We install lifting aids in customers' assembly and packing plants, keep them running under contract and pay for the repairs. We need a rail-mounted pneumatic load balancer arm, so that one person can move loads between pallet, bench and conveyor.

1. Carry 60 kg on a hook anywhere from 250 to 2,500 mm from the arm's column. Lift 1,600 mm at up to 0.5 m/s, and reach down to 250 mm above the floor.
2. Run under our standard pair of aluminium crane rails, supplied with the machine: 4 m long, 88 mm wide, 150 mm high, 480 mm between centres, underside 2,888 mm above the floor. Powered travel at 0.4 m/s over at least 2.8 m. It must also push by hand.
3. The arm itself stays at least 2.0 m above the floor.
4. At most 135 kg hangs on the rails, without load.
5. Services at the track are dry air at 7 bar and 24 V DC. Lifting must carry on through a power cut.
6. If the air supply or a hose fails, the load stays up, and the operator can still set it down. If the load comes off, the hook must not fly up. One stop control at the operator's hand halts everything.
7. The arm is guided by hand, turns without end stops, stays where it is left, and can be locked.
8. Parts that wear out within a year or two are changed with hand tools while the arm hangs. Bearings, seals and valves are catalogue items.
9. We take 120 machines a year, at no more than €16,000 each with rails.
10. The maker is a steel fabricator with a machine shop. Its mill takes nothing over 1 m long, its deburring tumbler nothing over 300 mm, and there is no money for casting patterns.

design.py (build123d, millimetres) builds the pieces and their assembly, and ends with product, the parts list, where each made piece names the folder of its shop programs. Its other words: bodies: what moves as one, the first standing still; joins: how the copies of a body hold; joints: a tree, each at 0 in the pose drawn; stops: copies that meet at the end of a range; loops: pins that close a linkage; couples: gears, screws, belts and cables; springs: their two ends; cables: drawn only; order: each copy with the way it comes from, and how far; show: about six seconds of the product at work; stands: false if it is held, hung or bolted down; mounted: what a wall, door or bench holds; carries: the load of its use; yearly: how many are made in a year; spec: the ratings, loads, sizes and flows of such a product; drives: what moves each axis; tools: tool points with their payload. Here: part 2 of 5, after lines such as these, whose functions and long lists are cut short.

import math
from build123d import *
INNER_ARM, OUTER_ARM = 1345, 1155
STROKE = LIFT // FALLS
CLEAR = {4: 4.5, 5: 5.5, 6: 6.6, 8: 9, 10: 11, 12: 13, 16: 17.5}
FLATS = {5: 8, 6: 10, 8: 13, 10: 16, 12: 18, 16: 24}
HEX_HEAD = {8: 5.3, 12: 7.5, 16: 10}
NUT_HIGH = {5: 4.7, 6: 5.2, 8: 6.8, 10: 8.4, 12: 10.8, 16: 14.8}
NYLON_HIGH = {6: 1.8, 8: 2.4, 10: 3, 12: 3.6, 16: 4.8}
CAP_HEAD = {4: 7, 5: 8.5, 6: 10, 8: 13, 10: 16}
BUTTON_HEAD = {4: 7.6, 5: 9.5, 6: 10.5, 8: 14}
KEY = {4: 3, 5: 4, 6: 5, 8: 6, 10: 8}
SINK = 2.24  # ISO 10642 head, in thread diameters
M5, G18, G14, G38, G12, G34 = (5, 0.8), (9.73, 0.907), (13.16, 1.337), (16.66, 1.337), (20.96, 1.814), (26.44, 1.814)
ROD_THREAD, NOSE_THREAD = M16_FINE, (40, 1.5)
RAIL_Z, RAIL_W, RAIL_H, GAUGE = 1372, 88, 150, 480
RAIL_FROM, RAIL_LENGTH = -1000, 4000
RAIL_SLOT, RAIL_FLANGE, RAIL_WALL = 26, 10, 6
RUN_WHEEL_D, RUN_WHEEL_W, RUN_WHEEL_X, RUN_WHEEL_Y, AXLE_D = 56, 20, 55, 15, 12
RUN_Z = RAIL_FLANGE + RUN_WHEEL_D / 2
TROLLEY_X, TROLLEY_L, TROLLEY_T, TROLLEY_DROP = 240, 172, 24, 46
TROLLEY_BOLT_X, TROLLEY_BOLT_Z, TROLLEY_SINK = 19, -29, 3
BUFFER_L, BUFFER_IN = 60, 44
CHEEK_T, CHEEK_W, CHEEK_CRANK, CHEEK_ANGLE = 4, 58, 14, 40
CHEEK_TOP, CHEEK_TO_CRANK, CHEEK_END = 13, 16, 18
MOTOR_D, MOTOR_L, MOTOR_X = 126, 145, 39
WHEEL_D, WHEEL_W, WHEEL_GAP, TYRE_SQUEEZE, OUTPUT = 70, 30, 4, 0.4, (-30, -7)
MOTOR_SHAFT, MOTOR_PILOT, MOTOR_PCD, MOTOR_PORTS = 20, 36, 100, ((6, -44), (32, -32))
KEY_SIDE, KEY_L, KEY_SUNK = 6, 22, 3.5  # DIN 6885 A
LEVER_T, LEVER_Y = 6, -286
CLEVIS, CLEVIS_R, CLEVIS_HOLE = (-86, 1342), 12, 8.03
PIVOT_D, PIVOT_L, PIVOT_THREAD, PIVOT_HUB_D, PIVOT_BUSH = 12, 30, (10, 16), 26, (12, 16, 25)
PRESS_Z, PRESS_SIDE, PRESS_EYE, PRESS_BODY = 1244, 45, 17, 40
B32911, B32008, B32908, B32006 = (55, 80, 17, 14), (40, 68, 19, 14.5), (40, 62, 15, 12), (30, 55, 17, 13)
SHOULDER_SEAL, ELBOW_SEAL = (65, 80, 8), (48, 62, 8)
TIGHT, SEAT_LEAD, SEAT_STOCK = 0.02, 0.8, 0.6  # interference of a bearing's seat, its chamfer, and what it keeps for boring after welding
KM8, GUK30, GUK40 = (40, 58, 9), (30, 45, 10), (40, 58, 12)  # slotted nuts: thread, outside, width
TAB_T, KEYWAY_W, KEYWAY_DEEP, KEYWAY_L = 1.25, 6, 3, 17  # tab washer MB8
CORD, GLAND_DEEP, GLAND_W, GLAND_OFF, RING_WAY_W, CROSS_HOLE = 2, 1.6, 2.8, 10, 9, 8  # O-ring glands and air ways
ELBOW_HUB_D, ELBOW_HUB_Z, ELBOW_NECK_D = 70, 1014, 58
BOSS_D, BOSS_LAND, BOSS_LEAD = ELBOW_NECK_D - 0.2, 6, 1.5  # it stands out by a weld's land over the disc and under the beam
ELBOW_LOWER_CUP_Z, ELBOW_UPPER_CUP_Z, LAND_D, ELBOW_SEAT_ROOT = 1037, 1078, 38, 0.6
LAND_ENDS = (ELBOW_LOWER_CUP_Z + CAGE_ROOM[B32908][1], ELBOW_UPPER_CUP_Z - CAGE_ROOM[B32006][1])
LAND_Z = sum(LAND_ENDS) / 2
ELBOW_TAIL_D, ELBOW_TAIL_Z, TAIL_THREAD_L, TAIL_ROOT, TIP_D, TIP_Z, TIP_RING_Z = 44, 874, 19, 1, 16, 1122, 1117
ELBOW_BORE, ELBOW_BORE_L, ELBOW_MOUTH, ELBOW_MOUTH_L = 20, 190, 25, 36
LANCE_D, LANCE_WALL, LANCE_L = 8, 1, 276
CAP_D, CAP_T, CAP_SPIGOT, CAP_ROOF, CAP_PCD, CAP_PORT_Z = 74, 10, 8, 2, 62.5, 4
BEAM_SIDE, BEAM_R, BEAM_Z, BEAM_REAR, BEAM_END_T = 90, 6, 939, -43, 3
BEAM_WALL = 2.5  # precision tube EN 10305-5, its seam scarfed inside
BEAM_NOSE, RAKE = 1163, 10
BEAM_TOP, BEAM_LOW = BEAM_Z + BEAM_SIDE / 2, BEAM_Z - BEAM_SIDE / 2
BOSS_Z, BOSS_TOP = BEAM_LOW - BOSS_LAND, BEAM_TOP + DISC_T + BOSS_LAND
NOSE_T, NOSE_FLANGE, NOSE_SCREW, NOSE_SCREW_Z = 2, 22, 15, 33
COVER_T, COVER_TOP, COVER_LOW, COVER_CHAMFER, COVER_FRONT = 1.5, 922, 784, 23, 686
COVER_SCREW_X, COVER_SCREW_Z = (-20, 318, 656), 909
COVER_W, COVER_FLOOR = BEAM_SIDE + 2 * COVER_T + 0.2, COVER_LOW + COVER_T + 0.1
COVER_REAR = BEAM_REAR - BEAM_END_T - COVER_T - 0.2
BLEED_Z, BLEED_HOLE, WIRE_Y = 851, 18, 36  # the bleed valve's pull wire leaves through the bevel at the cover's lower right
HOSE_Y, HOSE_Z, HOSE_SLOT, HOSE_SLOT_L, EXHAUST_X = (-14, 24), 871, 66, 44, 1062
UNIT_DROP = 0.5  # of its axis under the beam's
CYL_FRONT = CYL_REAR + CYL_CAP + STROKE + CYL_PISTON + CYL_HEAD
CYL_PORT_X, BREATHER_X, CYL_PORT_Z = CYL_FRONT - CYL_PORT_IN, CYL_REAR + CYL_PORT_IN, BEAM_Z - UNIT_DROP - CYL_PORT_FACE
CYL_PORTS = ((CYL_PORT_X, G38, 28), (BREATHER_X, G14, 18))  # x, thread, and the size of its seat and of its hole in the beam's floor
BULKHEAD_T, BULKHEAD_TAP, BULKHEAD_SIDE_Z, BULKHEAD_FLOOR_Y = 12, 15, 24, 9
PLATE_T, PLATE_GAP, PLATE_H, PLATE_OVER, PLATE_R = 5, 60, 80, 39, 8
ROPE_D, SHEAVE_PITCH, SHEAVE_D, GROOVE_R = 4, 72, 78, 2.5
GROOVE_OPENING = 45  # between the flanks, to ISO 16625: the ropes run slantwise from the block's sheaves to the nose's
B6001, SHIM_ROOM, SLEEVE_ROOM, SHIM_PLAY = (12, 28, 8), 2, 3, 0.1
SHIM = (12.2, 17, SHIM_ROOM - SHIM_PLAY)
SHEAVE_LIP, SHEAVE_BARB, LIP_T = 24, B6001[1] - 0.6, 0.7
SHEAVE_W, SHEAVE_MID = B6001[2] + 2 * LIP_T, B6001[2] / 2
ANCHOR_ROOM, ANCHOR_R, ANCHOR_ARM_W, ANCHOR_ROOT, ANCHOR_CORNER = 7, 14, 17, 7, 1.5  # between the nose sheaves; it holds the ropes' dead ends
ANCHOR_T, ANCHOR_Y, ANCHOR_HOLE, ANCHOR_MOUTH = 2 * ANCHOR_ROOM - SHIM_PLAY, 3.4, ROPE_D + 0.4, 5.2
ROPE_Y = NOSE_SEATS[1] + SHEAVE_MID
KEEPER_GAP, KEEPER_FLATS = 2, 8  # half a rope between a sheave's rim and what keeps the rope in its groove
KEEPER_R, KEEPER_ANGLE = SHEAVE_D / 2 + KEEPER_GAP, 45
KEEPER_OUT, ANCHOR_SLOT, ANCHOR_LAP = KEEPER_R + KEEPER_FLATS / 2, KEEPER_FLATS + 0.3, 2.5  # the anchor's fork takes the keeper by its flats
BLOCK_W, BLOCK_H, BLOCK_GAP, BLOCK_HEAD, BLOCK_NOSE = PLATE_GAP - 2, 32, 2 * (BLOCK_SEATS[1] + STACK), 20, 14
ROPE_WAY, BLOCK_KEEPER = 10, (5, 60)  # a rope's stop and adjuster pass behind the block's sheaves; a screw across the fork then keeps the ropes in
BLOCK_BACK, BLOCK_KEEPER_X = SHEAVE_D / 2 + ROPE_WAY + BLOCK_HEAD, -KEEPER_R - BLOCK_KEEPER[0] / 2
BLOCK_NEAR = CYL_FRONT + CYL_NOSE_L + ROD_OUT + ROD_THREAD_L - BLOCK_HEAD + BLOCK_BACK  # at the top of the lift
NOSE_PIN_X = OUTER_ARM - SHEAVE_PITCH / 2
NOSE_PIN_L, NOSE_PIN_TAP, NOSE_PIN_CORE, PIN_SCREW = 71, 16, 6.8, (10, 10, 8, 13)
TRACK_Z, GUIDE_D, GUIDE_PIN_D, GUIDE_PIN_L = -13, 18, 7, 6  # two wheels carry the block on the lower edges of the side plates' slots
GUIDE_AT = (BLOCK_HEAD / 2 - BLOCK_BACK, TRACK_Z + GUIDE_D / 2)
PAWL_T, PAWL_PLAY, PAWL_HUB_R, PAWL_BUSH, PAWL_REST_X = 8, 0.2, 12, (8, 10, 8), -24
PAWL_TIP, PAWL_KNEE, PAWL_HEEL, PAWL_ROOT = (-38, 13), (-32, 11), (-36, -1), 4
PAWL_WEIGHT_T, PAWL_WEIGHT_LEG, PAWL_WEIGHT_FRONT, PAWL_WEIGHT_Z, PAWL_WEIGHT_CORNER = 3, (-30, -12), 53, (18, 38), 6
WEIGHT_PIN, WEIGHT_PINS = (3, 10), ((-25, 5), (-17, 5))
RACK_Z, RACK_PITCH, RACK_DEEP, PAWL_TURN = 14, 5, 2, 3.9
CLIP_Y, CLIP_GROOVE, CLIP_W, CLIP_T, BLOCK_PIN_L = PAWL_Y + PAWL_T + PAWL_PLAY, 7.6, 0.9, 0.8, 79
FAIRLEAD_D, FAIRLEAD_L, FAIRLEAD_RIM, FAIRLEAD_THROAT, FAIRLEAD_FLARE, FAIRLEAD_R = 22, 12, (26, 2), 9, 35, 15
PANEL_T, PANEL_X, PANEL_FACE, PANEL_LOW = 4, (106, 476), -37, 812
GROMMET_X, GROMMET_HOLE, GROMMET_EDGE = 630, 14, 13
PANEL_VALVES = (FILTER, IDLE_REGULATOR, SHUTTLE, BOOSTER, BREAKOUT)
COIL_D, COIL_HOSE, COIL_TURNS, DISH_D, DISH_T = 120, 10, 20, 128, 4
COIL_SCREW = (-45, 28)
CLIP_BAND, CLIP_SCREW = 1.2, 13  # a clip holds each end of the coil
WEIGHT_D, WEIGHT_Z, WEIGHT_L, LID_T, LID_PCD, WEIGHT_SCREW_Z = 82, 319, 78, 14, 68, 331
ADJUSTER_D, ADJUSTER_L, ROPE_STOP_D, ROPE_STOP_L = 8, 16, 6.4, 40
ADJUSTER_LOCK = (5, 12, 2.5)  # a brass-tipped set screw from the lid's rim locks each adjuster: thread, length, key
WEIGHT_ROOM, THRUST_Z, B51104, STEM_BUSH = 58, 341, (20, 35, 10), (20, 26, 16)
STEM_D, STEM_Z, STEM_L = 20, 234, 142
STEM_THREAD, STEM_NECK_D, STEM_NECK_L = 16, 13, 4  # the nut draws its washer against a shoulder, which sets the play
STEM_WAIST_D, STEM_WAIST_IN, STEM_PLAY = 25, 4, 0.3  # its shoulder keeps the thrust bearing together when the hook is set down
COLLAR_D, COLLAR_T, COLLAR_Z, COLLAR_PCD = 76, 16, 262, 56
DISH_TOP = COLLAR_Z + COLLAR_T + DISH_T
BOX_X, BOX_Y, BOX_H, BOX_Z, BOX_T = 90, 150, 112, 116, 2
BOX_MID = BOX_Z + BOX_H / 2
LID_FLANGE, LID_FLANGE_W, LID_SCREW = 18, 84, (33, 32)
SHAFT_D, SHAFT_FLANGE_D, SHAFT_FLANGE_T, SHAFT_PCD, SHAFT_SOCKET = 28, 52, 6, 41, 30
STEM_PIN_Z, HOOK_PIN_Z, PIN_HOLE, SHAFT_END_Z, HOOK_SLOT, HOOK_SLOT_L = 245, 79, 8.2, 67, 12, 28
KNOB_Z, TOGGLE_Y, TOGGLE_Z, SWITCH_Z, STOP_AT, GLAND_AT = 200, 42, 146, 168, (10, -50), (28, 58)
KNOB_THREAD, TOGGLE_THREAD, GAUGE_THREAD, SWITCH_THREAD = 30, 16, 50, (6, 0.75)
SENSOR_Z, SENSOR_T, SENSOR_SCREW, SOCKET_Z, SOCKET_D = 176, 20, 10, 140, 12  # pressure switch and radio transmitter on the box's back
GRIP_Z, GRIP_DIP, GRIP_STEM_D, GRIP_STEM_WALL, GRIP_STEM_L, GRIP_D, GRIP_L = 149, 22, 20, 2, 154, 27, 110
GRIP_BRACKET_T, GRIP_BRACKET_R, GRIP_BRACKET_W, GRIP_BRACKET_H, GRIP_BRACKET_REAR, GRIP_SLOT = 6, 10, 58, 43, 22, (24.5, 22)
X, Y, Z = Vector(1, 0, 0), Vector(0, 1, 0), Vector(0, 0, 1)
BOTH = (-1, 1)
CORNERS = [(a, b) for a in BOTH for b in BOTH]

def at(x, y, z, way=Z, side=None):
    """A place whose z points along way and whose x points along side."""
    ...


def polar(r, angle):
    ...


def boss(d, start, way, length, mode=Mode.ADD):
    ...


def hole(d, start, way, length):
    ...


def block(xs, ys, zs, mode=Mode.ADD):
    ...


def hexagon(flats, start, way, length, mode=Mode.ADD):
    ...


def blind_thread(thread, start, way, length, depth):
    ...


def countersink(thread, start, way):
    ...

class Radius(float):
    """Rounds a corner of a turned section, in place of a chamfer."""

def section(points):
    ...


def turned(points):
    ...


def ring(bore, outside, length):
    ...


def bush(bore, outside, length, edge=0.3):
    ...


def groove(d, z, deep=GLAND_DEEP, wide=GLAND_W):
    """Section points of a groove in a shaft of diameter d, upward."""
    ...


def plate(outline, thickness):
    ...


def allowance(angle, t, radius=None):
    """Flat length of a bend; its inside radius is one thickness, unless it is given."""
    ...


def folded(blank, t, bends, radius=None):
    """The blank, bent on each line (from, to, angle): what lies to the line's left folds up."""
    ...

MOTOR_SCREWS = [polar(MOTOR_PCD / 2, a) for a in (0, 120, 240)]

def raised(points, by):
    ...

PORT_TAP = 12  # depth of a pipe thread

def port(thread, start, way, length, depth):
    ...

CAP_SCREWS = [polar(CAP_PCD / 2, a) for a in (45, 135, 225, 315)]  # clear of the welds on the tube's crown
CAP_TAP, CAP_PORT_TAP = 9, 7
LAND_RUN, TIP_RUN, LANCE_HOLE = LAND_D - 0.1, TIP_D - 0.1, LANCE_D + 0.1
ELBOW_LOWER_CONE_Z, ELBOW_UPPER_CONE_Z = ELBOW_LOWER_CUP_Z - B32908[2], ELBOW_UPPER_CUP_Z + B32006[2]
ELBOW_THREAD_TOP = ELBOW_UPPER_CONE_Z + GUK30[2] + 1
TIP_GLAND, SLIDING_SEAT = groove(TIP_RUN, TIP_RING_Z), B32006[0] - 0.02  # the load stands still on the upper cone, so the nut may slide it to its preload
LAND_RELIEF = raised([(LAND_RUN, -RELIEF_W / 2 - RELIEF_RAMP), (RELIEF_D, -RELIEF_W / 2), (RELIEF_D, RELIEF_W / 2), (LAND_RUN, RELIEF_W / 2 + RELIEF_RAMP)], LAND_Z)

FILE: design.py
ELBOW_SPINDLE = raised([
    (ELBOW_MOUTH, ELBOW_TAIL_Z), (GUK40[0], ELBOW_TAIL_Z, 1.2), (GUK40[0], ELBOW_TAIL_Z + TAIL_THREAD_L), (ELBOW_TAIL_D + TIGHT, ELBOW_TAIL_Z + TAIL_THREAD_L, 1),
    (ELBOW_TAIL_D + TIGHT, BOSS_TOP, Radius(TAIL_ROOT)), (ELBOW_NECK_D, BOSS_TOP, 0.3), (ELBOW_NECK_D, ELBOW_HUB_Z - 2, 0.5), (ELBOW_SEAL[0], ELBOW_HUB_Z - 2, Radius(1.5)),
    (ELBOW_SEAL[0], ELBOW_LOWER_CONE_Z, 1), (B32908[0] + TIGHT, ELBOW_LOWER_CONE_Z, Radius(ELBOW_SEAT_ROOT)), (B32908[0] + TIGHT, ELBOW_LOWER_CUP_Z),
    (LAND_RUN, LAND_ENDS[0] - 0.5), *LAND_RELIEF, (LAND_RUN, LAND_ENDS[1] - 2.5), (LAND_RUN - 2.5, LAND_ENDS[1] + 1), (SLIDING_SEAT, LAND_ENDS[1] + 1, Radius(1.5)),
    (SLIDING_SEAT, ELBOW_THREAD_TOP, 1), (TIP_RUN, ELBOW_THREAD_TOP),
    *TIP_GLAND, (TIP_RUN, TIP_Z, 0.8), (LANCE_HOLE, TIP_Z), (LANCE_HOLE, ELBOW_TAIL_Z + ELBOW_BORE_L + 2.2),
    (ELBOW_BORE, ELBOW_TAIL_Z + ELBOW_BORE_L), (ELBOW_BORE, ELBOW_TAIL_Z + ELBOW_MOUTH_L + 0.9), (ELBOW_MOUTH, ELBOW_TAIL_Z + ELBOW_MOUTH_L)], -ELBOW_TAIL_Z)


def make_elbow_spindle():
    with BuildPart() as spindle:
        revolve(section(ELBOW_SPINDLE), Axis.Z)
        hole(G34[0], (0, 0, 0), Z, PORT_TAP + 4)
        hole(CROSS_HOLE, (0, 0, LAND_Z - ELBOW_TAIL_Z), Y, LAND_D)  # across the beam, where bending puts no stress
    return spindle.part


BOSS_L = BOSS_TOP - BOSS_Z


def boss_section(stock=0.0):
    """stock: what the bore keeps on its diameter until it is bored after welding."""
    bore, lead = ELBOW_TAIL_D - stock, BOSS_LEAD + stock / 2
    return [(bore, 0, 0.5 + stock / 2), (BOSS_D, 0, 0.5), (BOSS_D, BOSS_L, 0.3), (bore, BOSS_L, lead)]


def make_elbow_boss():
    return turned(boss_section())


def make_signal_lance():
    """Carries the brake signal up the elbow's axis."""
    return ring(LANCE_D - 2 * LANCE_WALL, LANCE_D, LANCE_L)


ELBOW_CAP = [(TIP_D, -CAP_SPIGOT, 1), (B32006[1] - 0.06, -CAP_SPIGOT, 0.8), (B32006[1] - 0.06, 0), (CAP_D, 0), (CAP_D, CAP_T, 1), (0, CAP_T),
             (0, CAP_T - CAP_ROOF), (TIP_D, CAP_T - CAP_ROOF)]


def make_elbow_cap():
    with BuildPart() as cap:
        revolve(section(ELBOW_CAP), Axis.Z)
        port(M5, (-CAP_D / 2, 0, CAP_PORT_Z), X, CAP_PORT_TAP, CAP_D / 2)
        for p in CAP_SCREWS:
            hole(CLEAR[4], (*p, 0), Z, CAP_T)
    return cap.part


# ================================================================ outer arm
NOSE_FRAME = Pos(BEAM_NOSE, 0, 0) * Rot(0, -RAKE, 0)  # x is square to the raked nose
NOSE_SCREWS = [(NOSE_FRAME * Pos(2 * NOSE_T - NOSE_SCREW, 0, k * NOSE_SCREW_Z + 2)).position for k in BOTH]
COIL_SCREWS = [(COIL_SCREW[0], k * COIL_SCREW[1]) for k in BOTH]
BOSS_HOLE, NOSE_PIN_HOLE = ELBOW_NECK_D, PIN_SCREW[0] + 0.1
BULKHEAD_X = CYL_FRONT + BULKHEAD_T / 2
# x, y, diameter
FLOOR_HOLES = [(0, 0, BOSS_HOLE), *[(x, 0, d) for x, _, d in CYL_PORTS], *[(BULKHEAD_X, k * BULKHEAD_FLOOR_Y, 7) for k in BOTH], *[(OUTER_ARM, k * ROPE_Y, 16) for k in BOTH]]
# Only light covers hang on the threads in the beam's wall: the sheave block leaves no room for nuts.
FLOOR_THREADS = [*[(OUTER_ARM + x, y, 5) for x, y in COIL_SCREWS], (EXHAUST_X, HOSE_Y[1], G18[0])]
# x, z, diameter
SIDE_THREADS = [*[(x, COVER_SCREW_Z - BEAM_Z, 5) for x in COVER_SCREW_X], *[(p.X, p.Z, 4) for p in NOSE_SCREWS]]


def make_beam():
    with BuildPart() as beam:
        with BuildSketch(Plane.YZ.offset(BEAM_REAR)):
            RectangleRounded(BEAM_SIDE, BEAM_SIDE, BEAM_R)
            RectangleRounded(BEAM_SIDE - 2 * BEAM_WALL, BEAM_SIDE - 2 * BEAM_WALL, BEAM_R - BEAM_WALL, mode=Mode.SUBTRACT)
        extrude(amount=BEAM_NOSE - BEAM_REAR + BEAM_SIDE)
        split(bisect_by=Plane(NOSE_FRAME * Rot(0, 90, 0)), keep=Keep.BOTTOM)
        hole(BOSS_HOLE, (0, 0, 0), Z, BEAM_SIDE)
        for x, y, d in FLOOR_HOLES + FLOOR_THREADS:
            hole(d, (x, y, 0), -Z, BEAM_SIDE)
        for x, z, d in SIDE_THREADS + [(NOSE_PIN_X, -UNIT_DROP, NOSE_PIN_HOLE)]:
            hole(d, (x, -BEAM_SIDE, z), Y, 2 * BEAM_SIDE)
    return beam.part


def beam_end_outline():
    with BuildSketch() as s:
        RectangleRounded(BEAM_SIDE, BEAM_SIDE, BEAM_R)
    return s.sketch


def make_beam_end():
    return plate(beam_end_outline(), BEAM_END_T)


def nose_cap_blank():
    """x across the beam, y up the nose."""
    w, flat, high = allowance(90, NOSE_T), BEAM_SIDE / 2 + 0.1 - NOSE_T, BEAM_SIDE / 2
    leg = NOSE_FLANGE - 2 * NOSE_T
    rise = leg * math.tan(math.radians(RAKE))
    half = [(flat + w, -high), (flat + w + leg, -high + rise), (flat + w + leg, high), (flat + w, high)]
    with BuildSketch() as s:
        Polygon(*half, *[(-x, y) for x, y in half[::-1]], align=None)
        with Locations(*[(a * (flat + w + NOSE_SCREW - 2 * NOSE_T), b * NOSE_SCREW_Z + 2) for a, b in CORNERS]):
            Circle(CLEAR[4] / 2, mode=Mode.SUBTRACT)
    return s.sketch, NOSE_T, [((k * (flat + w / 2), k * high), (k * (flat + w / 2), -k * high), 90) for k in BOTH]


def make_nose_cap():
    return folded(*nose_cap_blank())


COVER_KNEE = BEAM_LOW - 2  # where the front begins to slope, at 45 degrees
COVER_SETBACK = 2 * COVER_T * math.tan(math.radians(22.5))


def cover_blank():
    """x along the beam, y round the trough from the middle of its bottom."""
    w = allowance(45, COVER_T)
    bottom = COVER_W / 2 - COVER_CHAMFER - COVER_SETBACK
    corner = bottom + w + COVER_CHAMFER * math.sqrt(2) - 2 * COVER_SETBACK
    side = corner + w - (COVER_LOW + COVER_CHAMFER + COVER_SETBACK)  # a height z on the side lies at side + z
    toe = COVER_FRONT - (COVER_KNEE - COVER_LOW) + 1
    front = [(toe, bottom + w), (toe + COVER_CHAMFER - 1, corner), (toe + COVER_CHAMFER - 1, corner + w), (COVER_FRONT, side + COVER_KNEE), (COVER_FRONT, side + COVER_TOP)]
    half = [*front, (COVER_REAR, side + COVER_TOP)]
    with BuildSketch() as s:
        Polygon(*half, *[(x, -y) for x, y in half[::-1]], align=None)
        with Locations(*[(x, k * (side + COVER_SCREW_Z)) for x in COVER_SCREW_X for k in BOTH]):
            Circle(6 / 2, mode=Mode.SUBTRACT)
        with Locations((CYL_PORT_X, COVER_SETBACK - bottom - w - (WIRE_Y - COVER_W / 2 + COVER_CHAMFER) * math.sqrt(2))):  # on the bevel
            Circle(BLEED_HOLE / 2, mode=Mode.SUBTRACT)
    ends = (COVER_REAR, COVER_FRONT)
    return s.sketch, COVER_T, [((ends[k < 0], k * (y + w / 2)), (ends[k > 0], k * (y + w / 2)), 45) for y in (corner, bottom) for k in BOTH]


def make_cover():
    return folded(*cover_blank())


def cover_wall_outline(top=COVER_TOP, stretch=1.0, slot=False):
    """Fills the trough up to a height; y = 0 on its bottom."""
    half, corner, high = COVER_W / 2 - COVER_T - 0.1, COVER_CHAMFER - 0.6, top - COVER_FLOOR
    with BuildSketch() as s:
        Polygon((corner - half, 0), (half - corner, 0), (half, corner * stretch), (half, high * stretch), (-half, high * stretch), (-half, corner * stretch), align=None)
        if slot:
            with Locations((0, high * stretch)):
                RectangleRounded(HOSE_SLOT, 2 * HOSE_SLOT_L, 6, mode=Mode.SUBTRACT)
    return s.sketch


def cover_front_outline():
    return cover_wall_outline(BEAM_LOW - 1.5, math.sqrt(2), slot=True)


def make_cover_back():
    return plate(cover_wall_outline(), COVER_T)


def make_cover_front():
    return plate(cover_front_outline(), COVER_T)


def valve_screws(valve):
    x, z, *_, dx, dz = valve
    return [(x + k * dx, z + k * dz) for k in BOTH]


PANEL_THREADS = [(x, z - PANEL_LOW) for valve in PANEL_VALVES for x, z in valve_screws(valve)]


def panel_outline():
    """x along the beam, y up from the lower edge."""
    with BuildSketch() as s:
        with Locations((PANEL_X[0], 0)):
            Rectangle(PANEL_X[1] - PANEL_X[0], BEAM_LOW - PANEL_LOW, align=Align.MIN)
        fillet(s.vertices().group_by(Axis.Y)[0], 4)
    return s.sketch


def make_valve_panel():
    with BuildPart() as panel:
        extrude(panel_outline(), PANEL_T, dir=Z)
        for p in PANEL_THREADS:
            hole(4, (*p, 0), Z, PANEL_T)
    return panel.part


def hose_bracket_outline():
    """Holds both hoses clear of the cover's slot; y = 0 on their axes."""
    with BuildSketch() as s:
        with Locations((HOSE_Y[0] - GROMMET_EDGE, -GROMMET_EDGE)):
            Rectangle(HOSE_Y[1] - HOSE_Y[0] + 2 * GROMMET_EDGE, BEAM_LOW - HOSE_Z + GROMMET_EDGE, align=Align.MIN)
        fillet(s.vertices().group_by(Axis.Y)[0], 4)
        with Locations(*[(y, 0) for y in HOSE_Y]):
            Circle(GROMMET_HOLE / 2, mode=Mode.SUBTRACT)
    return s.sketch


def make_hose_bracket():
    return plate(hose_bracket_outline(), COVER_T)


# ================================================================ lifting unit
BULKHEAD_LOW = BEAM_WALL + UNIT_DROP - BEAM_SIDE / 2
# start and way of each thread
BULKHEAD_THREADS = [*[((a * PLATE_GAP / 2, b * BULKHEAD_SIDE_Z, BULKHEAD_T / 2), -a * X) for a, b in CORNERS],
                    *[((k * BULKHEAD_FLOOR_Y, BULKHEAD_LOW, BULKHEAD_T / 2), Y) for k in BOTH]]


def bulkhead_outline():
    """About the cylinder's axis; it stands on the beam's floor."""
    with BuildSketch() as s:
        with Locations((0, BULKHEAD_LOW)):
            Rectangle(PLATE_GAP, PLATE_H / 2 - BULKHEAD_LOW, align=(Align.CENTER, Align.MIN))
        Circle(NOSE_THREAD[0] / 2 + 0.15, mode=Mode.SUBTRACT)
    return s.sketch


def make_bulkhead():
    with BuildPart() as bulkhead:
        extrude(bulkhead_outline(), BULKHEAD_T, dir=Z)
        for start, way in BULKHEAD_THREADS:
            blind_thread(6, start, way, BULKHEAD_TAP, BULKHEAD_TAP + 2)
    return bulkhead.part


KEEPER_AT = Vector(NOSE_PIN_X, 0) + Vector(*polar(KEEPER_OUT, KEEPER_ANGLE))
RACK_FROM = BLOCK_NEAR + PAWL_TIP[0]


def side_plate_outline():
    """x along the beam, y up from the cylinder's axis; the steep flanks of the rack face the nose."""
    rear, front, top = BLOCK_NEAR - BLOCK_BACK - 4, BLOCK_NEAR + STROKE + PAWL_HUB_R + 6, RACK_Z + RACK_DEEP
    flanks = [RACK_FROM + n * RACK_PITCH for n in range(STROKE // RACK_PITCH + 1)]
    with BuildSketch() as s:
        with Locations((CYL_FRONT, 0)):
            RectangleRounded(NOSE_PIN_X + PLATE_OVER - CYL_FRONT, PLATE_H, PLATE_R, align=(Align.MIN, Align.CENTER))
        Polygon((rear, TRACK_Z), (front, TRACK_Z), (front, RACK_Z),
                *[p for x in flanks[::-1] for p in ((x + RACK_PITCH, RACK_Z), (x, top))], (RACK_FROM, RACK_Z), (rear, RACK_Z), align=None, mode=Mode.SUBTRACT)
        for d, places in ((CLEAR[6], [(BULKHEAD_X, k * BULKHEAD_SIDE_Z) for k in BOTH]), (B6001[0] + 0.2, [(NOSE_PIN_X, 0)]), (CLEAR[5], [KEEPER_AT])):
            with Locations(*places):
                Circle(d / 2, mode=Mode.SUBTRACT)
    return s.sketch


def make_side_plate():
    return plate(side_plate_outline(), PLATE_T)


# the slope of the strut's back, which runs from its knee into the hub
PAWL_RISE = math.degrees(math.asin(PAWL_HUB_R / math.hypot(*PAWL_KNEE)) - math.atan2(PAWL_KNEE[1], -PAWL_KNEE[0]))


def pawl_outline():
    """About the block's pin."""
    with BuildSketch() as s:
        Polygon(PAWL_TIP, PAWL_HEEL, (0, PAWL_HEEL[1]), (0, 0), polar(PAWL_HUB_R, 90 + PAWL_RISE), PAWL_KNEE, align=None)
        Circle(PAWL_HUB_R)
        for corner in (PAWL_KNEE, (-PAWL_HUB_R, PAWL_HEEL[1])):
            fillet(s.vertices().sort_by_distance(corner)[0], PAWL_ROOT)
    return s.sketch


def make_pawl():
    with BuildPart() as pawl:
        extrude(pawl_outline(), PAWL_T, dir=Z)
        hole(PAWL_BUSH[1], (0, 0, 0), Z, PAWL_T)
        for p in WEIGHT_PINS:
            hole(WEIGHT_PIN[0], (*p, 0), Z, PAWL_T)
    return pawl.part


def pawl_weight_outline():
    """About the block's pin; it stands outside the side plate, and nearly balances the strut."""
    (rear, leg), (low, top) = PAWL_WEIGHT_LEG, PAWL_WEIGHT_Z
    with BuildSketch() as s:
        Polygon((rear, 0), (leg, 0), (leg, low), (PAWL_WEIGHT_FRONT, low), (PAWL_WEIGHT_FRONT, top), (rear, top), align=None)
        chamfer(s.vertices().sort_by_distance((rear, top))[0], PAWL_WEIGHT_CORNER)
    return s.sketch


def make_pawl_weight():
    with BuildPart() as weight:
        extrude(pawl_weight_outline(), PAWL_WEIGHT_T, dir=Z)
        for p in WEIGHT_PINS:
            hole(WEIGHT_PIN[0], (*p, 0), Z, PAWL_WEIGHT_T)
    return weight.part


PAWL_REST = (PAWL_REST_X, PAWL_HEEL[1] - CAP_HEAD[4] / 2)
GUIDE_TAP = 9


def block_outline():
    """About its pin; the piston rod enters from -x."""
    with BuildSketch() as s:
        with Locations((-BLOCK_BACK, 0)):
            Rectangle(BLOCK_BACK + BLOCK_NOSE, BLOCK_W, align=(Align.MIN, Align.CENTER))
        fillet(s.vertices().group_by(Axis.X)[0], 4)
        with Locations((BLOCK_HEAD - BLOCK_BACK, 0)):
            RectangleRounded(2 * BLOCK_BACK, BLOCK_GAP, 4.5, align=(Align.MIN, Align.CENTER), mode=Mode.SUBTRACT)
    return s.sketch


def make_sheave_block():
    with BuildPart() as fork:
        extrude(block_outline(), BLOCK_H / 2, both=True)
        hole(B6001[0], (0, -BLOCK_W / 2, 0), Y, BLOCK_W)
        hole(ROD_THREAD[0], (-BLOCK_BACK, 0, 0), X, BLOCK_HEAD)
        hole(4, (PAWL_REST[0], -BLOCK_W / 2, PAWL_REST[1]), Y, BLOCK_W)
        hole(CLEAR[BLOCK_KEEPER[0]], (BLOCK_KEEPER_X, 0, 0), -Y, BLOCK_W)
        hole(BLOCK_KEEPER[0], (BLOCK_KEEPER_X, 0, 0), Y, BLOCK_W)
        for k in BOTH:
            blind_thread(5, (GUIDE_AT[0], k * BLOCK_W / 2, GUIDE_AT[1]), -k * Y, GUIDE_TAP, GUIDE_TAP + 3)
    return fork.part


WHEEL_SEAT = B6001[1] - 0.08
SHEAVE = [(SHEAVE_BARB, 0), (SHEAVE_BARB, -LIP_T, 0.4), (SHEAVE_D, -LIP_T, 0.4), (SHEAVE_D, SHEAVE_W - LIP_T, 0.4), (SHEAVE_LIP, SHEAVE_W - LIP_T),
          (SHEAVE_LIP, B6001[2]), (WHEEL_SEAT, B6001[2]), (WHEEL_SEAT, 0)]
GUIDE_WHEEL = (GUIDE_PIN_D + 0.1, GUIDE_D, GUIDE_PIN_L - 0.2)
GROOVE_ROOT = (SHEAVE_PITCH - ROPE_D) / 2


def make_sheave():
    """Its 6001 bearing is pressed in past a barb and stops on a lip."""
    lean = math.radians(GROOVE_OPENING / 2)
    apex, over = GROOVE_ROOT + GROOVE_R - GROOVE_R / math.sin(lean), SHEAVE_D / 2 + 1
    with BuildPart() as sheave:
        revolve(section(SHEAVE), Axis.Z)
        with BuildSketch(Plane.XZ) as vee:
            Polygon((apex, SHEAVE_MID), *[(over, SHEAVE_MID + k * (over - apex) * math.tan(lean)) for k in BOTH], align=None)
            fillet(vee.vertices().sort_by(Axis.X)[0], GROOVE_R)
        revolve(axis=Axis.Z, mode=Mode.SUBTRACT)
    return sheave.part


def make_guide_wheel():
    return ring(*GUIDE_WHEEL)


PIN_D, JOURNAL_D, JOURNAL_ROOT = B6001[0] - 0.01, PAWL_BUSH[0] - 0.03, Radius(0.4)
CLIP_GROOVES = [groove(JOURNAL_D, k * (CLIP_Y + CLIP_W / 2), (JOURNAL_D - CLIP_GROOVE) / 2, CLIP_W) for k in BOTH]
BLOCK_PIN = [(0, -BLOCK_PIN_L / 2), (JOURNAL_D, -BLOCK_PIN_L / 2, 0.3), *CLIP_GROOVES[0], (JOURNAL_D, -BLOCK_W / 2, JOURNAL_ROOT), (PIN_D, -BLOCK_W / 2, 0.4),
             (PIN_D, BLOCK_W / 2, 0.4), (JOURNAL_D, BLOCK_W / 2, JOURNAL_ROOT), *CLIP_GROOVES[1], (JOURNAL_D, BLOCK_PIN_L / 2, 0.3), (0, BLOCK_PIN_L / 2)]
NOSE_PIN = [(0, 0), (PIN_D, 0, 0.5), (PIN_D, NOSE_PIN_L, 0.5), (0, NOSE_PIN_L)]
SPACER_SLEEVE = (*SHIM[:2], SLEEVE_ROOM - SHIM_PLAY)


def make_block_pin():
    return turned(BLOCK_PIN)


def make_nose_pin():
    with BuildPart() as pin:
        revolve(section(NOSE_PIN), Axis.Z)
        for z, way in ((0, Z), (NOSE_PIN_L, -Z)):
            hole(8, (0, 0, z), way, NOSE_PIN_TAP)
            hole(NOSE_PIN_CORE, (0, 0, z), way, NOSE_PIN_TAP + 4)
    return pin.part


ANCHOR_ROPES = [(-ANCHOR_R, -SHEAVE_PITCH / 2, ANCHOR_T / 2 + k * ANCHOR_Y) for k in BOTH]


def anchor_outline():
    """About the nose pin: a leg down to the sheaves' pitch line, and an arm out to the keeper."""
    with BuildSketch() as s:
        Circle(ANCHOR_R)
        Rectangle(ANCHOR_R, PLATE_H / 2, align=Align.MAX)
        with Locations(Rot(0, 0, KEEPER_ANGLE)):
            Rectangle(KEEPER_OUT + ANCHOR_LAP, ANCHOR_ARM_W, align=(Align.MIN, Align.CENTER))
        fillet(s.vertices().sort_by_distance(polar(KEEPER_OUT, KEEPER_ANGLE))[:2], ANCHOR_CORNER)
        fillet([*s.vertices().sort_by_distance(polar(ANCHOR_R, KEEPER_ANGLE))[:2], s.vertices().sort_by_distance((0, -ANCHOR_R))[0]], ANCHOR_ROOT)
    return s.sketch


def make_rope_anchor():
    """The ropes leave it level with the underside of the block's sheaves, so all falls pull along the piston rod."""
    with BuildPart() as anchor:
        extrude(anchor_outline(), ANCHOR_T, dir=Z)
        hole(SHIM[0], (0, 0, 0), Z, ANCHOR_T)
        with BuildSketch():
            with Locations(polar(KEEPER_OUT, KEEPER_ANGLE)):
                SlotCenterToCenter(2 * ANCHOR_LAP, ANCHOR_SLOT, rotation=KEEPER_ANGLE)
        extrude(amount=ANCHOR_T, mode=Mode.SUBTRACT)
        for start in ANCHOR_ROPES:
            hole(ANCHOR_HOLE, start, X, ANCHOR_R)
            with Locations(at(*start, X)):
                Cone(ANCHOR_MOUTH / 2, 0, ANCHOR_MOUTH / 2, align=(Align.CENTER, Align.CENTER, Align.MIN), mode=Mode.SUBTRACT)
    return anchor.part


def make_spacer_sleeve():
    return ring(*SPACER_SLEEVE)


def make_spacer_ring():
    return ring(*SHIM)


FAIRLEAD_KNEE = FAIRLEAD_L / 2
FAIRLEAD_MOUTH = FAIRLEAD_THROAT + 2 * FAIRLEAD_KNEE * math.tan(math.radians(FAIRLEAD_FLARE))
FAIRLEAD = [(FAIRLEAD_MOUTH, 0), (FAIRLEAD_D - 0.2, 0, 0.5), (FAIRLEAD_D - 0.2, FAIRLEAD_L - FAIRLEAD_RIM[1]), (FAIRLEAD_RIM[0] - 0.2, FAIRLEAD_L - FAIRLEAD_RIM[1]),
            (FAIRLEAD_RIM[0] - 0.2, FAIRLEAD_L - 0.1), (FAIRLEAD_THROAT, FAIRLEAD_L - 0.1, 0.5), (FAIRLEAD_THROAT, FAIRLEAD_KNEE, Radius(FAIRLEAD_R))]


def make_fairlead():
    """A bell mouth for a rope that is led aside; its rim lies shut in between the coil's roof and the beam."""
    return turned(FAIRLEAD)


# ================================================================ head
COLLAR_SCREWS = [polar(COLLAR_PCD / 2, a) for a in (45, 135, 225, 315)]
LID_SCREWS = [polar(LID_PCD / 2, a) for a in (45, 135, 225, 315)]

SHAFT_SCREWS = [polar(SHAFT_PCD / 2, a) for a in (45, 135, 225, 315)]
LID_TAP = 13
WEIGHT_SCREWS = (Y, -X)  # the ways of the two set screws that lock the bush
ROOF_CLIP, DISH_CLIP = (0, CLIP_SCREW - COIL_D / 2), (COIL_D / 2 - CLIP_SCREW, 0)
ROOF_ROPES = [(0, k * ROPE_Y) for k in BOTH]


def dish_outline(holes):
    with BuildSketch() as s:
        Circle(DISH_D / 2)
        for d, places in holes:
            with Locations(*places):
                Circle(d / 2, mode=Mode.SUBTRACT)
    return s.sketch


def coil_roof_outline():
    return dish_outline([(CLEAR[5], COIL_SCREWS), (FAIRLEAD_D, ROOF_ROPES)])


def coil_dish_outline():
    return dish_outline([(CLEAR[5], COLLAR_SCREWS), (STEM_D + 0.5, [(0, 0)])])


def coil_plate(outline, clip):
    with BuildPart() as part:
        extrude(outline, DISH_T, dir=Z)
        hole(4, (*clip, 0), Z, DISH_T)
    return part.part


def make_coil_roof():
    with BuildPart() as roof:
        add(coil_plate(coil_roof_outline(), ROOF_CLIP))
        for p in ROOF_ROPES:
            hole(FAIRLEAD_RIM[0], (*p, DISH_T), -Z, FAIRLEAD_RIM[1])
    return roof.part


def make_coil_dish():
    return coil_plate(coil_dish_outline(), DISH_CLIP)


WEIGHT_SEAT = THRUST_Z - WEIGHT_Z
ROPE_WEIGHT = [(STEM_BUSH[1], 0, 0.5), (WEIGHT_D, 0, 1.5), (WEIGHT_D, WEIGHT_L, 0.5), (WEIGHT_ROOM, WEIGHT_L, 0.5), (WEIGHT_ROOM, WEIGHT_SEAT + 5),
               (B51104[1] + 1, WEIGHT_SEAT + 5, 0.5), (B51104[1] + 1, WEIGHT_SEAT), (STEM_BUSH[1], WEIGHT_SEAT)]
WEIGHT_LID = [(0, 0), (WEIGHT_D, 0, 0.5), (WEIGHT_D, LID_T, 1), (0, LID_T)]


def make_rope_weight():
    """Keeps the ropes taut, and houses the swivel's bearings."""
    with BuildPart() as weight:
        revolve(section(ROPE_WEIGHT), Axis.Z)
        for p in LID_SCREWS:
            blind_thread(5, (*p, WEIGHT_L), -Z, LID_TAP, LID_TAP + 3)
        for way in WEIGHT_SCREWS:
            hole(6, (0, 0, WEIGHT_SCREW_Z - WEIGHT_Z), way, WEIGHT_D)
    return weight.part


def make_weight_lid():
    with BuildPart() as lid:
        revolve(section(WEIGHT_LID), Axis.Z)
        for k in BOTH:
            hole(ADJUSTER_D, (k * ROPE_Y, 0, 0), Z, LID_T)
            hole(ADJUSTER_LOCK[0], (k * ROPE_Y, 0, LID_T / 2), k * X, WEIGHT_D / 2)
        for p in LID_SCREWS:
            hole(CLEAR[5], (*p, 0), Z, LID_T)
            countersink(5, (*p, LID_T), -Z)
    return lid.part


STEM_RUN = STEM_D - 0.04
STEM_WAIST, STEM_SEAT_Z = (DISH_TOP - STEM_Z, WEIGHT_Z + STEM_WAIST_IN - STEM_Z), THRUST_Z - STEM_Z
STEM_SHOULDER = STEM_SEAT_Z + B51104[2]
SWIVEL_STEM = [(0, 0), (STEM_RUN, 0, 1), (STEM_RUN, STEM_WAIST[0]), *[(STEM_WAIST_D, z, 0.3) for z in STEM_WAIST], (STEM_RUN, STEM_WAIST[1]),
               (STEM_RUN, STEM_SEAT_Z), (STEM_D, STEM_SEAT_Z), (STEM_D, STEM_SHOULDER, 0.2), (STEM_NECK_D, STEM_SHOULDER), (STEM_NECK_D, STEM_SHOULDER + STEM_NECK_L),
               (STEM_THREAD, STEM_SHOULDER + STEM_NECK_L), (STEM_THREAD, STEM_L, 1.3), (0, STEM_L)]


def make_swivel_stem():
    with BuildPart() as stem:
        revolve(section(SWIVEL_STEM), Axis.Z)
        hole(PIN_HOLE, (0, -STEM_D, STEM_PIN_Z - STEM_Z), Y, 2 * STEM_D)
    return stem.part


COLLAR = bush(STEM_D + 0.1, COLLAR_D, COLLAR_T, 0.8)


def make_dish_collar():
    with BuildPart() as collar:
        revolve(section(COLLAR), Axis.Z)
        for p in COLLAR_SCREWS:
            hole(CLEAR[5], (*p, 0), Z, COLLAR_T)
        hole(6, (0, 0, COLLAR_T / 2), X, COLLAR_D)
    return collar.part


SHAFT_L = COLLAR_Z - SHAFT_END_Z
LOAD_SHAFT = raised([(0, SHAFT_END_Z), (SHAFT_D, SHAFT_END_Z, 2), (SHAFT_D, BOX_Z - SHAFT_FLANGE_T), (SHAFT_FLANGE_D, BOX_Z - SHAFT_FLANGE_T, 0.8),
                     (SHAFT_FLANGE_D, BOX_Z, 0.3), (SHAFT_D, BOX_Z), (SHAFT_D, COLLAR_Z, 0.8), (STEM_D + 0.1, COLLAR_Z, 0.5),
                     (STEM_D + 0.1, COLLAR_Z - SHAFT_SOCKET), (0, COLLAR_Z - SHAFT_SOCKET)], -SHAFT_END_Z)


def make_load_shaft():
    with BuildPart() as shaft:
        revolve(section(LOAD_SHAFT), Axis.Z)
        block((-SHAFT_D, SHAFT_D), (-HOOK_SLOT / 2, HOOK_SLOT / 2), (0, HOOK_SLOT_L), Mode.SUBTRACT)
        for z in (HOOK_PIN_Z, STEM_PIN_Z):
            hole(PIN_HOLE, (0, -SHAFT_D, z - SHAFT_END_Z), Y, 2 * SHAFT_D)
        for p in SHAFT_SCREWS:
            hole(CLEAR[4], (*p, BOX_Z - SHAFT_END_Z), -Z, SHAFT_FLANGE_T)
    return shaft.part


def box_blank():
    """The front with its four walls: x along the head's y, y up, and the walls fold backward."""
    w, leg = allowance(90, BOX_T), BOX_X - 2 * BOX_T
    wide, high = BOX_Y / 2 - 2 * BOX_T, BOX_H / 2 - 2 * BOX_T
    back = lambda x: w + x + BOX_X / 2 - 2 * BOX_T  # how far past the front's flat a place x on a wall lies
    top = lambda x, y, k: (y, k * (high + back(x)))
    holes = [(KNOB_THREAD + 0.5, [(0, KNOB_Z - BOX_MID)]), (SWITCH_THREAD[0] + 0.3, [(0, SWITCH_Z - BOX_MID)]),
             (CLEAR[4], [*[top(LID_SCREW[0], a * LID_SCREW[1], b) for a, b in CORNERS], *[top(*p, -1) for p in SHAFT_SCREWS]]),
             (TOGGLE_THREAD + 0.3, [*[(k * TOGGLE_Y, TOGGLE_Z - BOX_MID) for k in BOTH], top(*STOP_AT, 1), top(*GLAND_AT, 1)]),
             (SHAFT_D + 0.5, [top(0, 0, k) for k in BOTH]), (GAUGE_THREAD + 0.5, [(wide + back(0), 0)])]
    with BuildSketch() as s:
        Rectangle(2 * (wide + w + leg), 2 * high)
        Rectangle(2 * wide, 2 * (high + w + leg))
        with Locations(*[(k * (wide + w + leg / 2), 0) for k in BOTH]):
            Rectangle(leg, BOX_H)
        with Locations(*[(0, k * (high + w + leg / 2)) for k in BOTH]):
            Rectangle(BOX_Y - 2 * BOX_T - 0.4, leg)
        for d, places in holes:
            with Locations(*places):
                Circle(d / 2, mode=Mode.SUBTRACT)
        with Locations((0, GRIP_Z - BOX_MID - BOX_T / 2 * math.tan(math.radians(GRIP_DIP)))):
            SlotOverall(*GRIP_SLOT, rotation=90, mode=Mode.SUBTRACT)  # one weld fuses stem, wall and bracket
    return s.sketch, BOX_T, [*[((-k * wide, k * (high + w / 2)), (k * wide, k * (high + w / 2)), 90) for k in BOTH],
                             *[((k * (wide + w / 2), k * high), (k * (wide + w / 2), -k * high), 90) for k in BOTH]]


def make_control_box():
    return folded(*box_blank())


def grip_bracket_blank():
    """About the load shaft, y toward the grip; the upright backs the box's thin front and takes the hand's force to the shaft."""
    t, r, half = GRIP_BRACKET_T, GRIP_BRACKET_R, GRIP_BRACKET_W / 2
    w, foot = allowance(90, t, r), BOX_X / 2 - BOX_T - t - r
    with BuildSketch() as s:
        with Locations((0, -GRIP_BRACKET_REAR)):
            RectangleRounded(GRIP_BRACKET_W, GRIP_BRACKET_REAR + foot + w + GRIP_BRACKET_H - t - r, 3, align=(Align.CENTER, Align.MIN))
        Circle((SHAFT_D + 0.5) / 2, mode=Mode.SUBTRACT)
    return s.sketch, t, [((-half, foot + w / 2), (half, foot + w / 2), 90)], r


def make_grip_bracket():
    with BuildPart() as bracket:
        add(folded(*grip_bracket_blank()))
        for p in SHAFT_SCREWS:
            hole(4, (*p, 0), Z, GRIP_BRACKET_T)
    return bracket.part


BOX_INSIDE, CLINCH_HOLE = BOX_H / 2 - BOX_T, 5.4


def box_back_blank():
    w, flat, half = allowance(90, BOX_T), BOX_INSIDE - 2 * BOX_T, LID_FLANGE_W / 2
    with BuildSketch() as s:
        Rectangle(BOX_Y - 2 * BOX_T - 0.6, 2 * BOX_INSIDE - 0.6)
        with Locations(*[(0, k * (flat + 4)) for k in BOTH]):  # bend reliefs
            Rectangle(LID_FLANGE_W + 4, 10, mode=Mode.SUBTRACT)
        Rectangle(LID_FLANGE_W, 2 * (flat + w + LID_FLANGE - 2 * BOX_T))
        with Locations(*[(a * LID_SCREW[1], b * (flat + w + BOX_X / 2 - LID_SCREW[0] - 2 * BOX_T)) for a, b in CORNERS]):
            Circle(CLINCH_HOLE / 2, mode=Mode.SUBTRACT)
        with Locations(*[(0, SENSOR_Z + k * SENSOR_SCREW - BOX_MID) for k in BOTH]):
            Circle(CLEAR[4] / 2, mode=Mode.SUBTRACT)
        with Locations((0, SOCKET_Z - BOX_MID)):
            Circle(SOCKET_D / 2 + 0.25, mode=Mode.SUBTRACT)
    return s.sketch, BOX_T, [((-k * (half + 1), k * (flat + w / 2)), (k * (half + 1), k * (flat + w / 2)), 90) for k in BOTH]


def make_box_back():
    return folded(*box_back_blank())


def make_grip_stem():
    with BuildPart() as stem:
        boss(GRIP_STEM_D, (-GRIP_STEM_D, 0, 0), X, GRIP_STEM_L + GRIP_STEM_D)
        hole(GRIP_STEM_D - 2 * GRIP_STEM_WALL, (-GRIP_STEM_D, 0, 0), X, GRIP_STEM_L + GRIP_STEM_D)
        split(bisect_by=Plane((0, 0, 0), z_dir=X.rotate(Axis.Y, -GRIP_DIP)), keep=Keep.TOP)
    return stem.part


# ================================================================ standard fasteners
def shank(d, length):
    revolve(section([(0, 0), (d, 0), (d, -length, min(0.6, 0.12 * d)), (0, -length)]), Axis.Z)


def crowned_hexagon(flats, high):
    with BuildPart() as part:
        hexagon(flats, (0, 0, 0), Z, high)
        revolve(section([(0, 0), (flats, 0), (1.16 * flats, 0.064 * flats), (1.16 * flats, high - 0.064 * flats), (flats, high), (0, high)]), Axis.Z, mode=Mode.INTERSECT)
    return part.part


def make_hex_bolt(d, length):
    with BuildPart() as bolt:
        add(crowned_hexagon(FLATS[d], HEX_HEAD[d]))
        shank(d, length)
    return bolt.part


def make_cap_screw(d, length):
    with BuildPart() as screw:
        revolve(section([(0, 0), (CAP_HEAD[d], 0), (CAP_HEAD[d], d, 0.1 * d), (0, d)]), Axis.Z)
        shank(d, length)
        hexagon(KEY[d], (0, 0, d), -Z, 0.55 * d, Mode.SUBTRACT)
    return screw.part


def make_button_screw(d, length):
    r, high = BUTTON_HEAD[d] / 2, 0.55 * d
    with BuildPart() as screw:
        with BuildSketch(Plane.XZ):
            with BuildLine():
                Polyline((0.4 * r, high), (0, high), (0, 0), (r, 0), (r, 0.15 * high))
                ThreePointArc((r, 0.15 * high), (0.76 * r, 0.66 * high), (0.4 * r, high))
            make_face()
        revolve(axis=Axis.Z)
        shank(d, length)
        hexagon(0.62 * d, (0, 0, high), -Z, 0.6 * high, Mode.SUBTRACT)
    return screw.part


def make_sunk_screw(d, length):
    with BuildPart() as screw:
        revolve(section([(0, 0), (SINK * d, 0), (d, (1 - SINK) * d / 2), (d, -length, 0.1 * d), (0, -length)]), Axis.Z)
        hexagon(KEY[d] - 1, (0, 0, 0), -Z, 0.4 * d, Mode.SUBTRACT)
    return screw.part


def make_set_screw(d, length, key):
    with BuildPart() as screw:
        shank(d, length)
        hexagon(key, (0, 0, 0), -Z, key, Mode.SUBTRACT)
    return screw.part


def make_nut(d, high=None, nylon=False):
    high = high or NUT_HIGH[d]
    with BuildPart() as nut:
        add(crowned_hexagon(FLATS[d], high))
        if nylon:
            with Locations((0, 0, high)):
                Cone(0.47 * FLATS[d], 0.4 * FLATS[d], NYLON_HIGH[d], align=(Align.CENTER, Align.CENTER, Align.MIN))
        hole(d, (0, 0, 0), Z, 2 * high)
    return nut.part


def make_stud(d, length):
    with BuildPart() as rod:
        shank(d, length)
    return rod.part


def make_clinch_nut():
    return turned([(4, -0.9), (CLINCH_HOLE, -0.9), (CLINCH_HOLE, 0), (7.9, 0), (7.9, 2), (4, 2)])


def make_slotted_nut(d, outside, high):
    with BuildPart() as nut:
        revolve(section([(d, 0), (outside - 7, 0), (outside, 2), (outside, high, 0.6), (d, high)]), Axis.Z)
        with PolarLocations(outside / 2, 4, 45):
            Box(4, 5, 2 * high, mode=Mode.SUBTRACT)
    return nut.part


def make_tab_washer():
    """MB8: one tab lies in the keyway, and one is bent into a slot of each nut."""
    with BuildPart() as washer:
        add(ring(KM8[0] + 0.1, KM8[1] - 1, TAB_T))
        block((-KEYWAY_W / 2 + 0.1, KEYWAY_W / 2 - 0.1), (KM8[0] / 2 - KEYWAY_DEEP + 0.5, KM8[0] / 2 + 1), (0, TAB_T))
        for angle, z in ((45, 2.5), (225, TAB_T - 2.5)):
            with Locations(Rot(0, 0, angle) * Pos(KM8[1] / 2 - 1, 0, z)):
                Box(TAB_T, 4.6, 5)
    return washer.part


def make_guide_screw():
    """DIN 923 M5."""
    top = GUIDE_PIN_L + 2.7
    with BuildPart() as screw:
        revolve(section([(0, -7), (5, -7, 0.5), (5, 0), (GUIDE_PIN_D, 0), (GUIDE_PIN_D, GUIDE_PIN_L), (11, GUIDE_PIN_L), (11, top, 0.4), (0, top)]), Axis.Z)
        block((-6, 6), (-0.6, 0.6), (top - 1.3, top), Mode.SUBTRACT)
    return screw.part


def make_hex_nut(d, flats, high):
    with BuildPart() as nut:
        add(crowned_hexagon(flats, high))
        hole(d, (0, 0, 0), Z, high)
    return nut.part


KEEPER_TAP = 12


def make_keeper():
    with BuildPart() as standoff:
        hexagon(KEEPER_FLATS, (0, 0, 0), Z, PLATE_GAP)
        for z, way in ((0, Z), (PLATE_GAP, -Z)):
            hole(5, (0, 0, z), way, KEEPER_TAP)
    return standoff.part


def make_shoulder_screw(d, length, thread, threaded):
    """ISO 7379."""
    with BuildPart() as screw:
        top = length + 0.7 * d
        revolve(section([(0, -threaded), (thread, -threaded, 0.6), (thread, 0), (d - 0.03, 0), (d - 0.03, length), (d + 6, length), (d + 6, top, 0.8), (0, top)]), Axis.Z)
        hexagon(d / 2, (0, 0, top), -Z, 0.4 * d, Mode.SUBTRACT)
    return screw.part


def make_pivot_bolt():
    """A shoulder bolt with a hexagon head."""
    (thread, threaded), shoulder = PIVOT_THREAD, PIVOT_D - 0.03
    with BuildPart() as bolt:
        shank(thread, threaded)
        boss(shoulder, (0, 0, 0), Z, PIVOT_L)
        with Locations((0, 0, PIVOT_L)):
            add(crowned_hexagon(FLATS[PIVOT_D], HEX_HEAD[PIVOT_D]))
    return bolt.part


def make_circlip():
    """DIN 471, 8 x 0.8."""
    with BuildPart() as clip:
        add(ring(CLIP_GROOVE, 10.6, CLIP_T))
        block((0, 10), (-0.8, 0.8), (0, CLIP_T), Mode.SUBTRACT)
    return clip.part


def make_spring_pin(d, length):
    """ISO 8752, as fitted."""
    with BuildPart() as pin:
        revolve(section([(0.6 * d, 0), (d, 0, 0.1 * d), (d, -length, 0.1 * d), (0.6 * d, -length)]), Axis.Z)
        block((0, d), (-0.06 * d, 0.06 * d), (-length, 0), Mode.SUBTRACT)
    return pin.part


def make_o_ring(bore, cord):
    with BuildPart() as o_ring:
        Torus((bore + cord) / 2, cord / 2)
    return o_ring.part


def make_eye_bolt():
    """DIN 580 M10."""
    with BuildPart() as bolt:
        revolve(section([(0, -17), (10, -17, 0.9), (10, 0), (25, 0), (25, 3.6), (6, 8), (0, 8)]), Axis.Z)
        with Locations(at(0, 0, 22.5, Y)):
            Torus(17.5, 5)
    return bolt.part


def make_key():
    with BuildPart() as key:
        with BuildSketch():
            SlotOverall(KEY_L, KEY_SIDE)
        extrude(amount=KEY_SIDE)
    return key.part


# ================================================================ bearings and seals
TAPER = 14


def roller_track(bore, outside, width):
    """Radius, height and diameter of a roller's middle."""
    return (bore + outside) / 4, 0.47 * width, 0.23 * (outside - bore)


def make_taper_cup(bore, outside, width, cup):
    r, z, d = roller_track(bore, outside, width)
    race = lambda h: 2 * (r + d / 2 / math.cos(math.radians(TAPER)) + (h - z) * math.tan(math.radians(TAPER)) + 0.03)
    return turned([(race(0), 0), (outside, 0, 0.8), (outside, cup), (race(cup), cup)])


def make_taper_cone(bore, outside, width, cup):
    r, z, d = roller_track(bore, outside, width)
    race = lambda h: 2 * (r - d / 2 / math.cos(math.radians(TAPER)) + (h - z) * math.tan(math.radians(TAPER)) + 0.1)
    rib = 0.87 * width
    with BuildPart() as cone:
        revolve(section([(bore, 0), (race(2), 0), (race(2), 2), (race(rib), rib), (race(rib) + d / 2, rib), (race(rib) + d / 2, width), (bore, width, 0.8)]), Axis.Z)
        count = int(5.4 * r / d)
        with Locations(*[Rot(0, 0, 360 * k / count) * Pos(r, 0, z) * Rot(0, TAPER, 0) for k in range(count)]):
            Cylinder(d / 2, 0.6 * width)
    return cone.part


def make_shaft_seal(d, outside, width):
    return turned([(d + 3.5, 0), (outside, 0, 0.6), (outside, width, 0.6), (outside - 4, width), (outside - 4, 0.3 * width), (d + 5, 0.3 * width),
                   (d + 5, 0.95 * width), (d + 3.5, 0.95 * width), (d, 0.72 * width), (d + 3.3, 0.3 * width)])


THRUST_BALL, THRUST_BALLS, THRUST_R = 5.556, 13, (B51104[0] + B51104[1]) / 4


def make_thrust_washer(bore, outside):
    with BuildPart() as washer:
        add(ring(bore, outside, (B51104[2] - 0.55 * THRUST_BALL) / 2))
        fillet(washer.edges().filter_by(GeomType.CIRCLE).group_by(Axis.Z)[0], 0.3)
        with Locations((0, 0, B51104[2] / 2 + 0.02 * THRUST_BALL - 0.02)):
            Torus(THRUST_R, 0.52 * THRUST_BALL, mode=Mode.SUBTRACT)
    return washer.part


def make_thrust_balls():
    with BuildPart() as balls:
        Cylinder(THRUST_R + 0.58 * THRUST_BALL, 0.35 * THRUST_BALL)
        Cylinder(THRUST_R - 0.58 * THRUST_BALL, B51104[2], mode=Mode.SUBTRACT)
        with PolarLocations(THRUST_R, THRUST_BALLS):
            Sphere(THRUST_BALL / 2)
    return balls.part


# ================================================================ rail system
def make_rail():
    chamber = RAIL_FLANGE + RUN_WHEEL_D + 1
    with BuildPart() as rail:
        with BuildSketch(Plane.YZ):
            RectangleRounded(RAIL_W, RAIL_H, 2, align=(Align.CENTER, Align.MIN))
            for wide, low, high in ((RAIL_SLOT, 0, RAIL_FLANGE), (RAIL_W - 2 * RAIL_WALL, RAIL_FLANGE, chamber), (RAIL_W - 8, chamber + RAIL_WALL, RAIL_H - 18),
                                    (28, RAIL_H - 14, RAIL_H - 6), (14, RAIL_H - 6, RAIL_H)):
                with Locations((0, low)):
                    Rectangle(wide, high - low, align=(Align.CENTER, Align.MIN), mode=Mode.SUBTRACT)
            with Locations(*[(k * RAIL_W / 2, z) for k in BOTH for z in (11, RAIL_H - 10)]):
                Rectangle(7, 7, mode=Mode.SUBTRACT)
        extrude(amount=RAIL_LENGTH)
        for x in (BUFFER_IN, RAIL_LENGTH - BUFFER_IN):
            hole(CLEAR[12], (x, -RAIL_W, RUN_Z), Y, 2 * RAIL_W)
    return rail.part


def make_buffer():
    with BuildPart() as buffer:
        Box(BUFFER_L, RAIL_W - 2 * RAIL_WALL - 1, RUN_WHEEL_D - 2)
        fillet(buffer.edges().filter_by(Axis.X), 4)
        hole(12, (0, -RAIL_W, 0), Y, 2 * RAIL_W)
    return buffer.part


def make_trolley():
    half, face = TROLLEY_L / 2, TROLLEY_T / 2
    side = [(30, 2 - TROLLEY_DROP), (42, 10 - TROLLEY_DROP), (54, 10 - TROLLEY_DROP), (66, -TROLLEY_DROP), (half, -TROLLEY_DROP), (half, RUN_Z + 16)]
    with BuildPart() as trolley:
        with BuildSketch(Plane.XZ) as outline:
            Polygon(*side, *[(-x, z) for x, z in side[::-1]], align=None)
            fillet(outline.vertices(), 6)
        extrude(amount=face, both=True)
        block((-CHEEK_W / 2 - 0.5, CHEEK_W / 2 + 0.5), (-CHEEK_T, CHEEK_T), (-TROLLEY_DROP, TROLLEY_BOLT_Z + CHEEK_TOP + 1), Mode.SUBTRACT)
        for a in BOTH:
            boss(AXLE_D, (a * RUN_WHEEL_X, -RUN_WHEEL_Y - RUN_WHEEL_W, RUN_Z), Y, 2 * (RUN_WHEEL_Y + RUN_WHEEL_W))
            boss(RAIL_SLOT - 0.4, (a * (half - 16), 0, 1), Z, RAIL_FLANGE - 2)  # side guide rollers
            hole(8.4, (a * TROLLEY_BOLT_X, -face, TROLLEY_BOLT_Z), Y, TROLLEY_T)
        for a, b in CORNERS:
            hole(19, (a * TROLLEY_BOLT_X, b * face, TROLLEY_BOLT_Z), -b * Y, TROLLEY_SINK)
            hole(18, (a * 62, b * face, -21), -b * Y, 6)
            boss(13, (a * 62, b * (face - 0.5), -21), -b * Y, 6)
            hexagon(6, (a * 62, b * face, -21), -b * Y, 5, Mode.SUBTRACT)
            for x, z in ((40, -27), (79, -37), (79, -15)):
                hole(5, (a * x, b * face, z), -b * Y, 5)
    return trolley.part


def make_trolley_wheel():
    return turned([(AXLE_D, 0), (RUN_WHEEL_D, 0, 1.5), (RUN_WHEEL_D, RUN_WHEEL_W, 1.5), (AXLE_D, RUN_WHEEL_W)])


# ================================================================ air parts
SHAFT_OUT = LEVER_T + WHEEL_GAP + WHEEL_W
OUTPUT_AT = (-OUTPUT[0], OUTPUT[1])  # on the motor's flange
KEY_SEAT = at(0, MOTOR_SHAFT / 2 - KEY_SUNK, SHAFT_OUT - WHEEL_W / 2, Y, Z)


def make_air_motor():
    """The flange lies on z = 0 and the shaft points up."""
    with BuildPart() as motor:
        revolve(section([(0, -MOTOR_L), (MOTOR_D, -MOTOR_L, 1), (MOTOR_D, 0, 0.5), (0, 0)]), Axis.Z)
        boss(MOTOR_PILOT, (*OUTPUT_AT, 0), Z, 4)
        chamfer(motor.edges().sort_by(Axis.Z)[-1], 0.5)
        hole(MOTOR_SHAFT + 0.1, (*OUTPUT_AT, 4), -Z, 44)
        for x, y in MOTOR_SCREWS:
            hole(6, (-x, y, 0), -Z, 14)
        for x, y in MOTOR_PORTS:
            hole(G18[0], (-x, y, 0), -Z, 9)
        for k in BOTH:
            hole(8, (0, k * 7, -MOTOR_L), Z, 10)
            hole(4, (k * 10, 0, -MOTOR_L), Z, 8)
    return motor.part


def make_motor_shaft():
    with BuildPart() as shaft:
        revolve(section([(0, -39.9), (MOTOR_SHAFT, -39.9), (MOTOR_SHAFT, 4), (MOTOR_SHAFT + 5, 4.2), (MOTOR_SHAFT + 5, SHAFT_OUT - WHEEL_W), (MOTOR_SHAFT, SHAFT_OUT - WHEEL_W),
                         (MOTOR_SHAFT, SHAFT_OUT - 0.3, 0.5), (0, SHAFT_OUT - 0.3)]), Axis.Z)
        with BuildSketch(Plane(KEY_SEAT)):
            SlotOverall(KEY_L, KEY_SIDE)
        extrude(amount=KEY_SIDE, mode=Mode.SUBTRACT)
        hole(6, (0, 0, SHAFT_OUT), -Z, 14)
    return shaft.part


def make_drive_wheel():
    with BuildPart() as wheel:
        revolve(section([(MOTOR_SHAFT, 0, 0.5), (WHEEL_D, 0, 1.5), (WHEEL_D, WHEEL_W, 1.5), (MOTOR_SHAFT, WHEEL_W)]), Axis.Z)
        block((-KEY_SIDE / 2, KEY_SIDE / 2), (0, MOTOR_SHAFT / 2 + KEY_SIDE - KEY_SUNK + 0.3), (0, WHEEL_W), Mode.SUBTRACT)
    return wheel.part


PRESS_TOP = PRESS_EYE + PRESS_BODY
PRESS_REACH = CLEVIS[1] - PRESS_Z
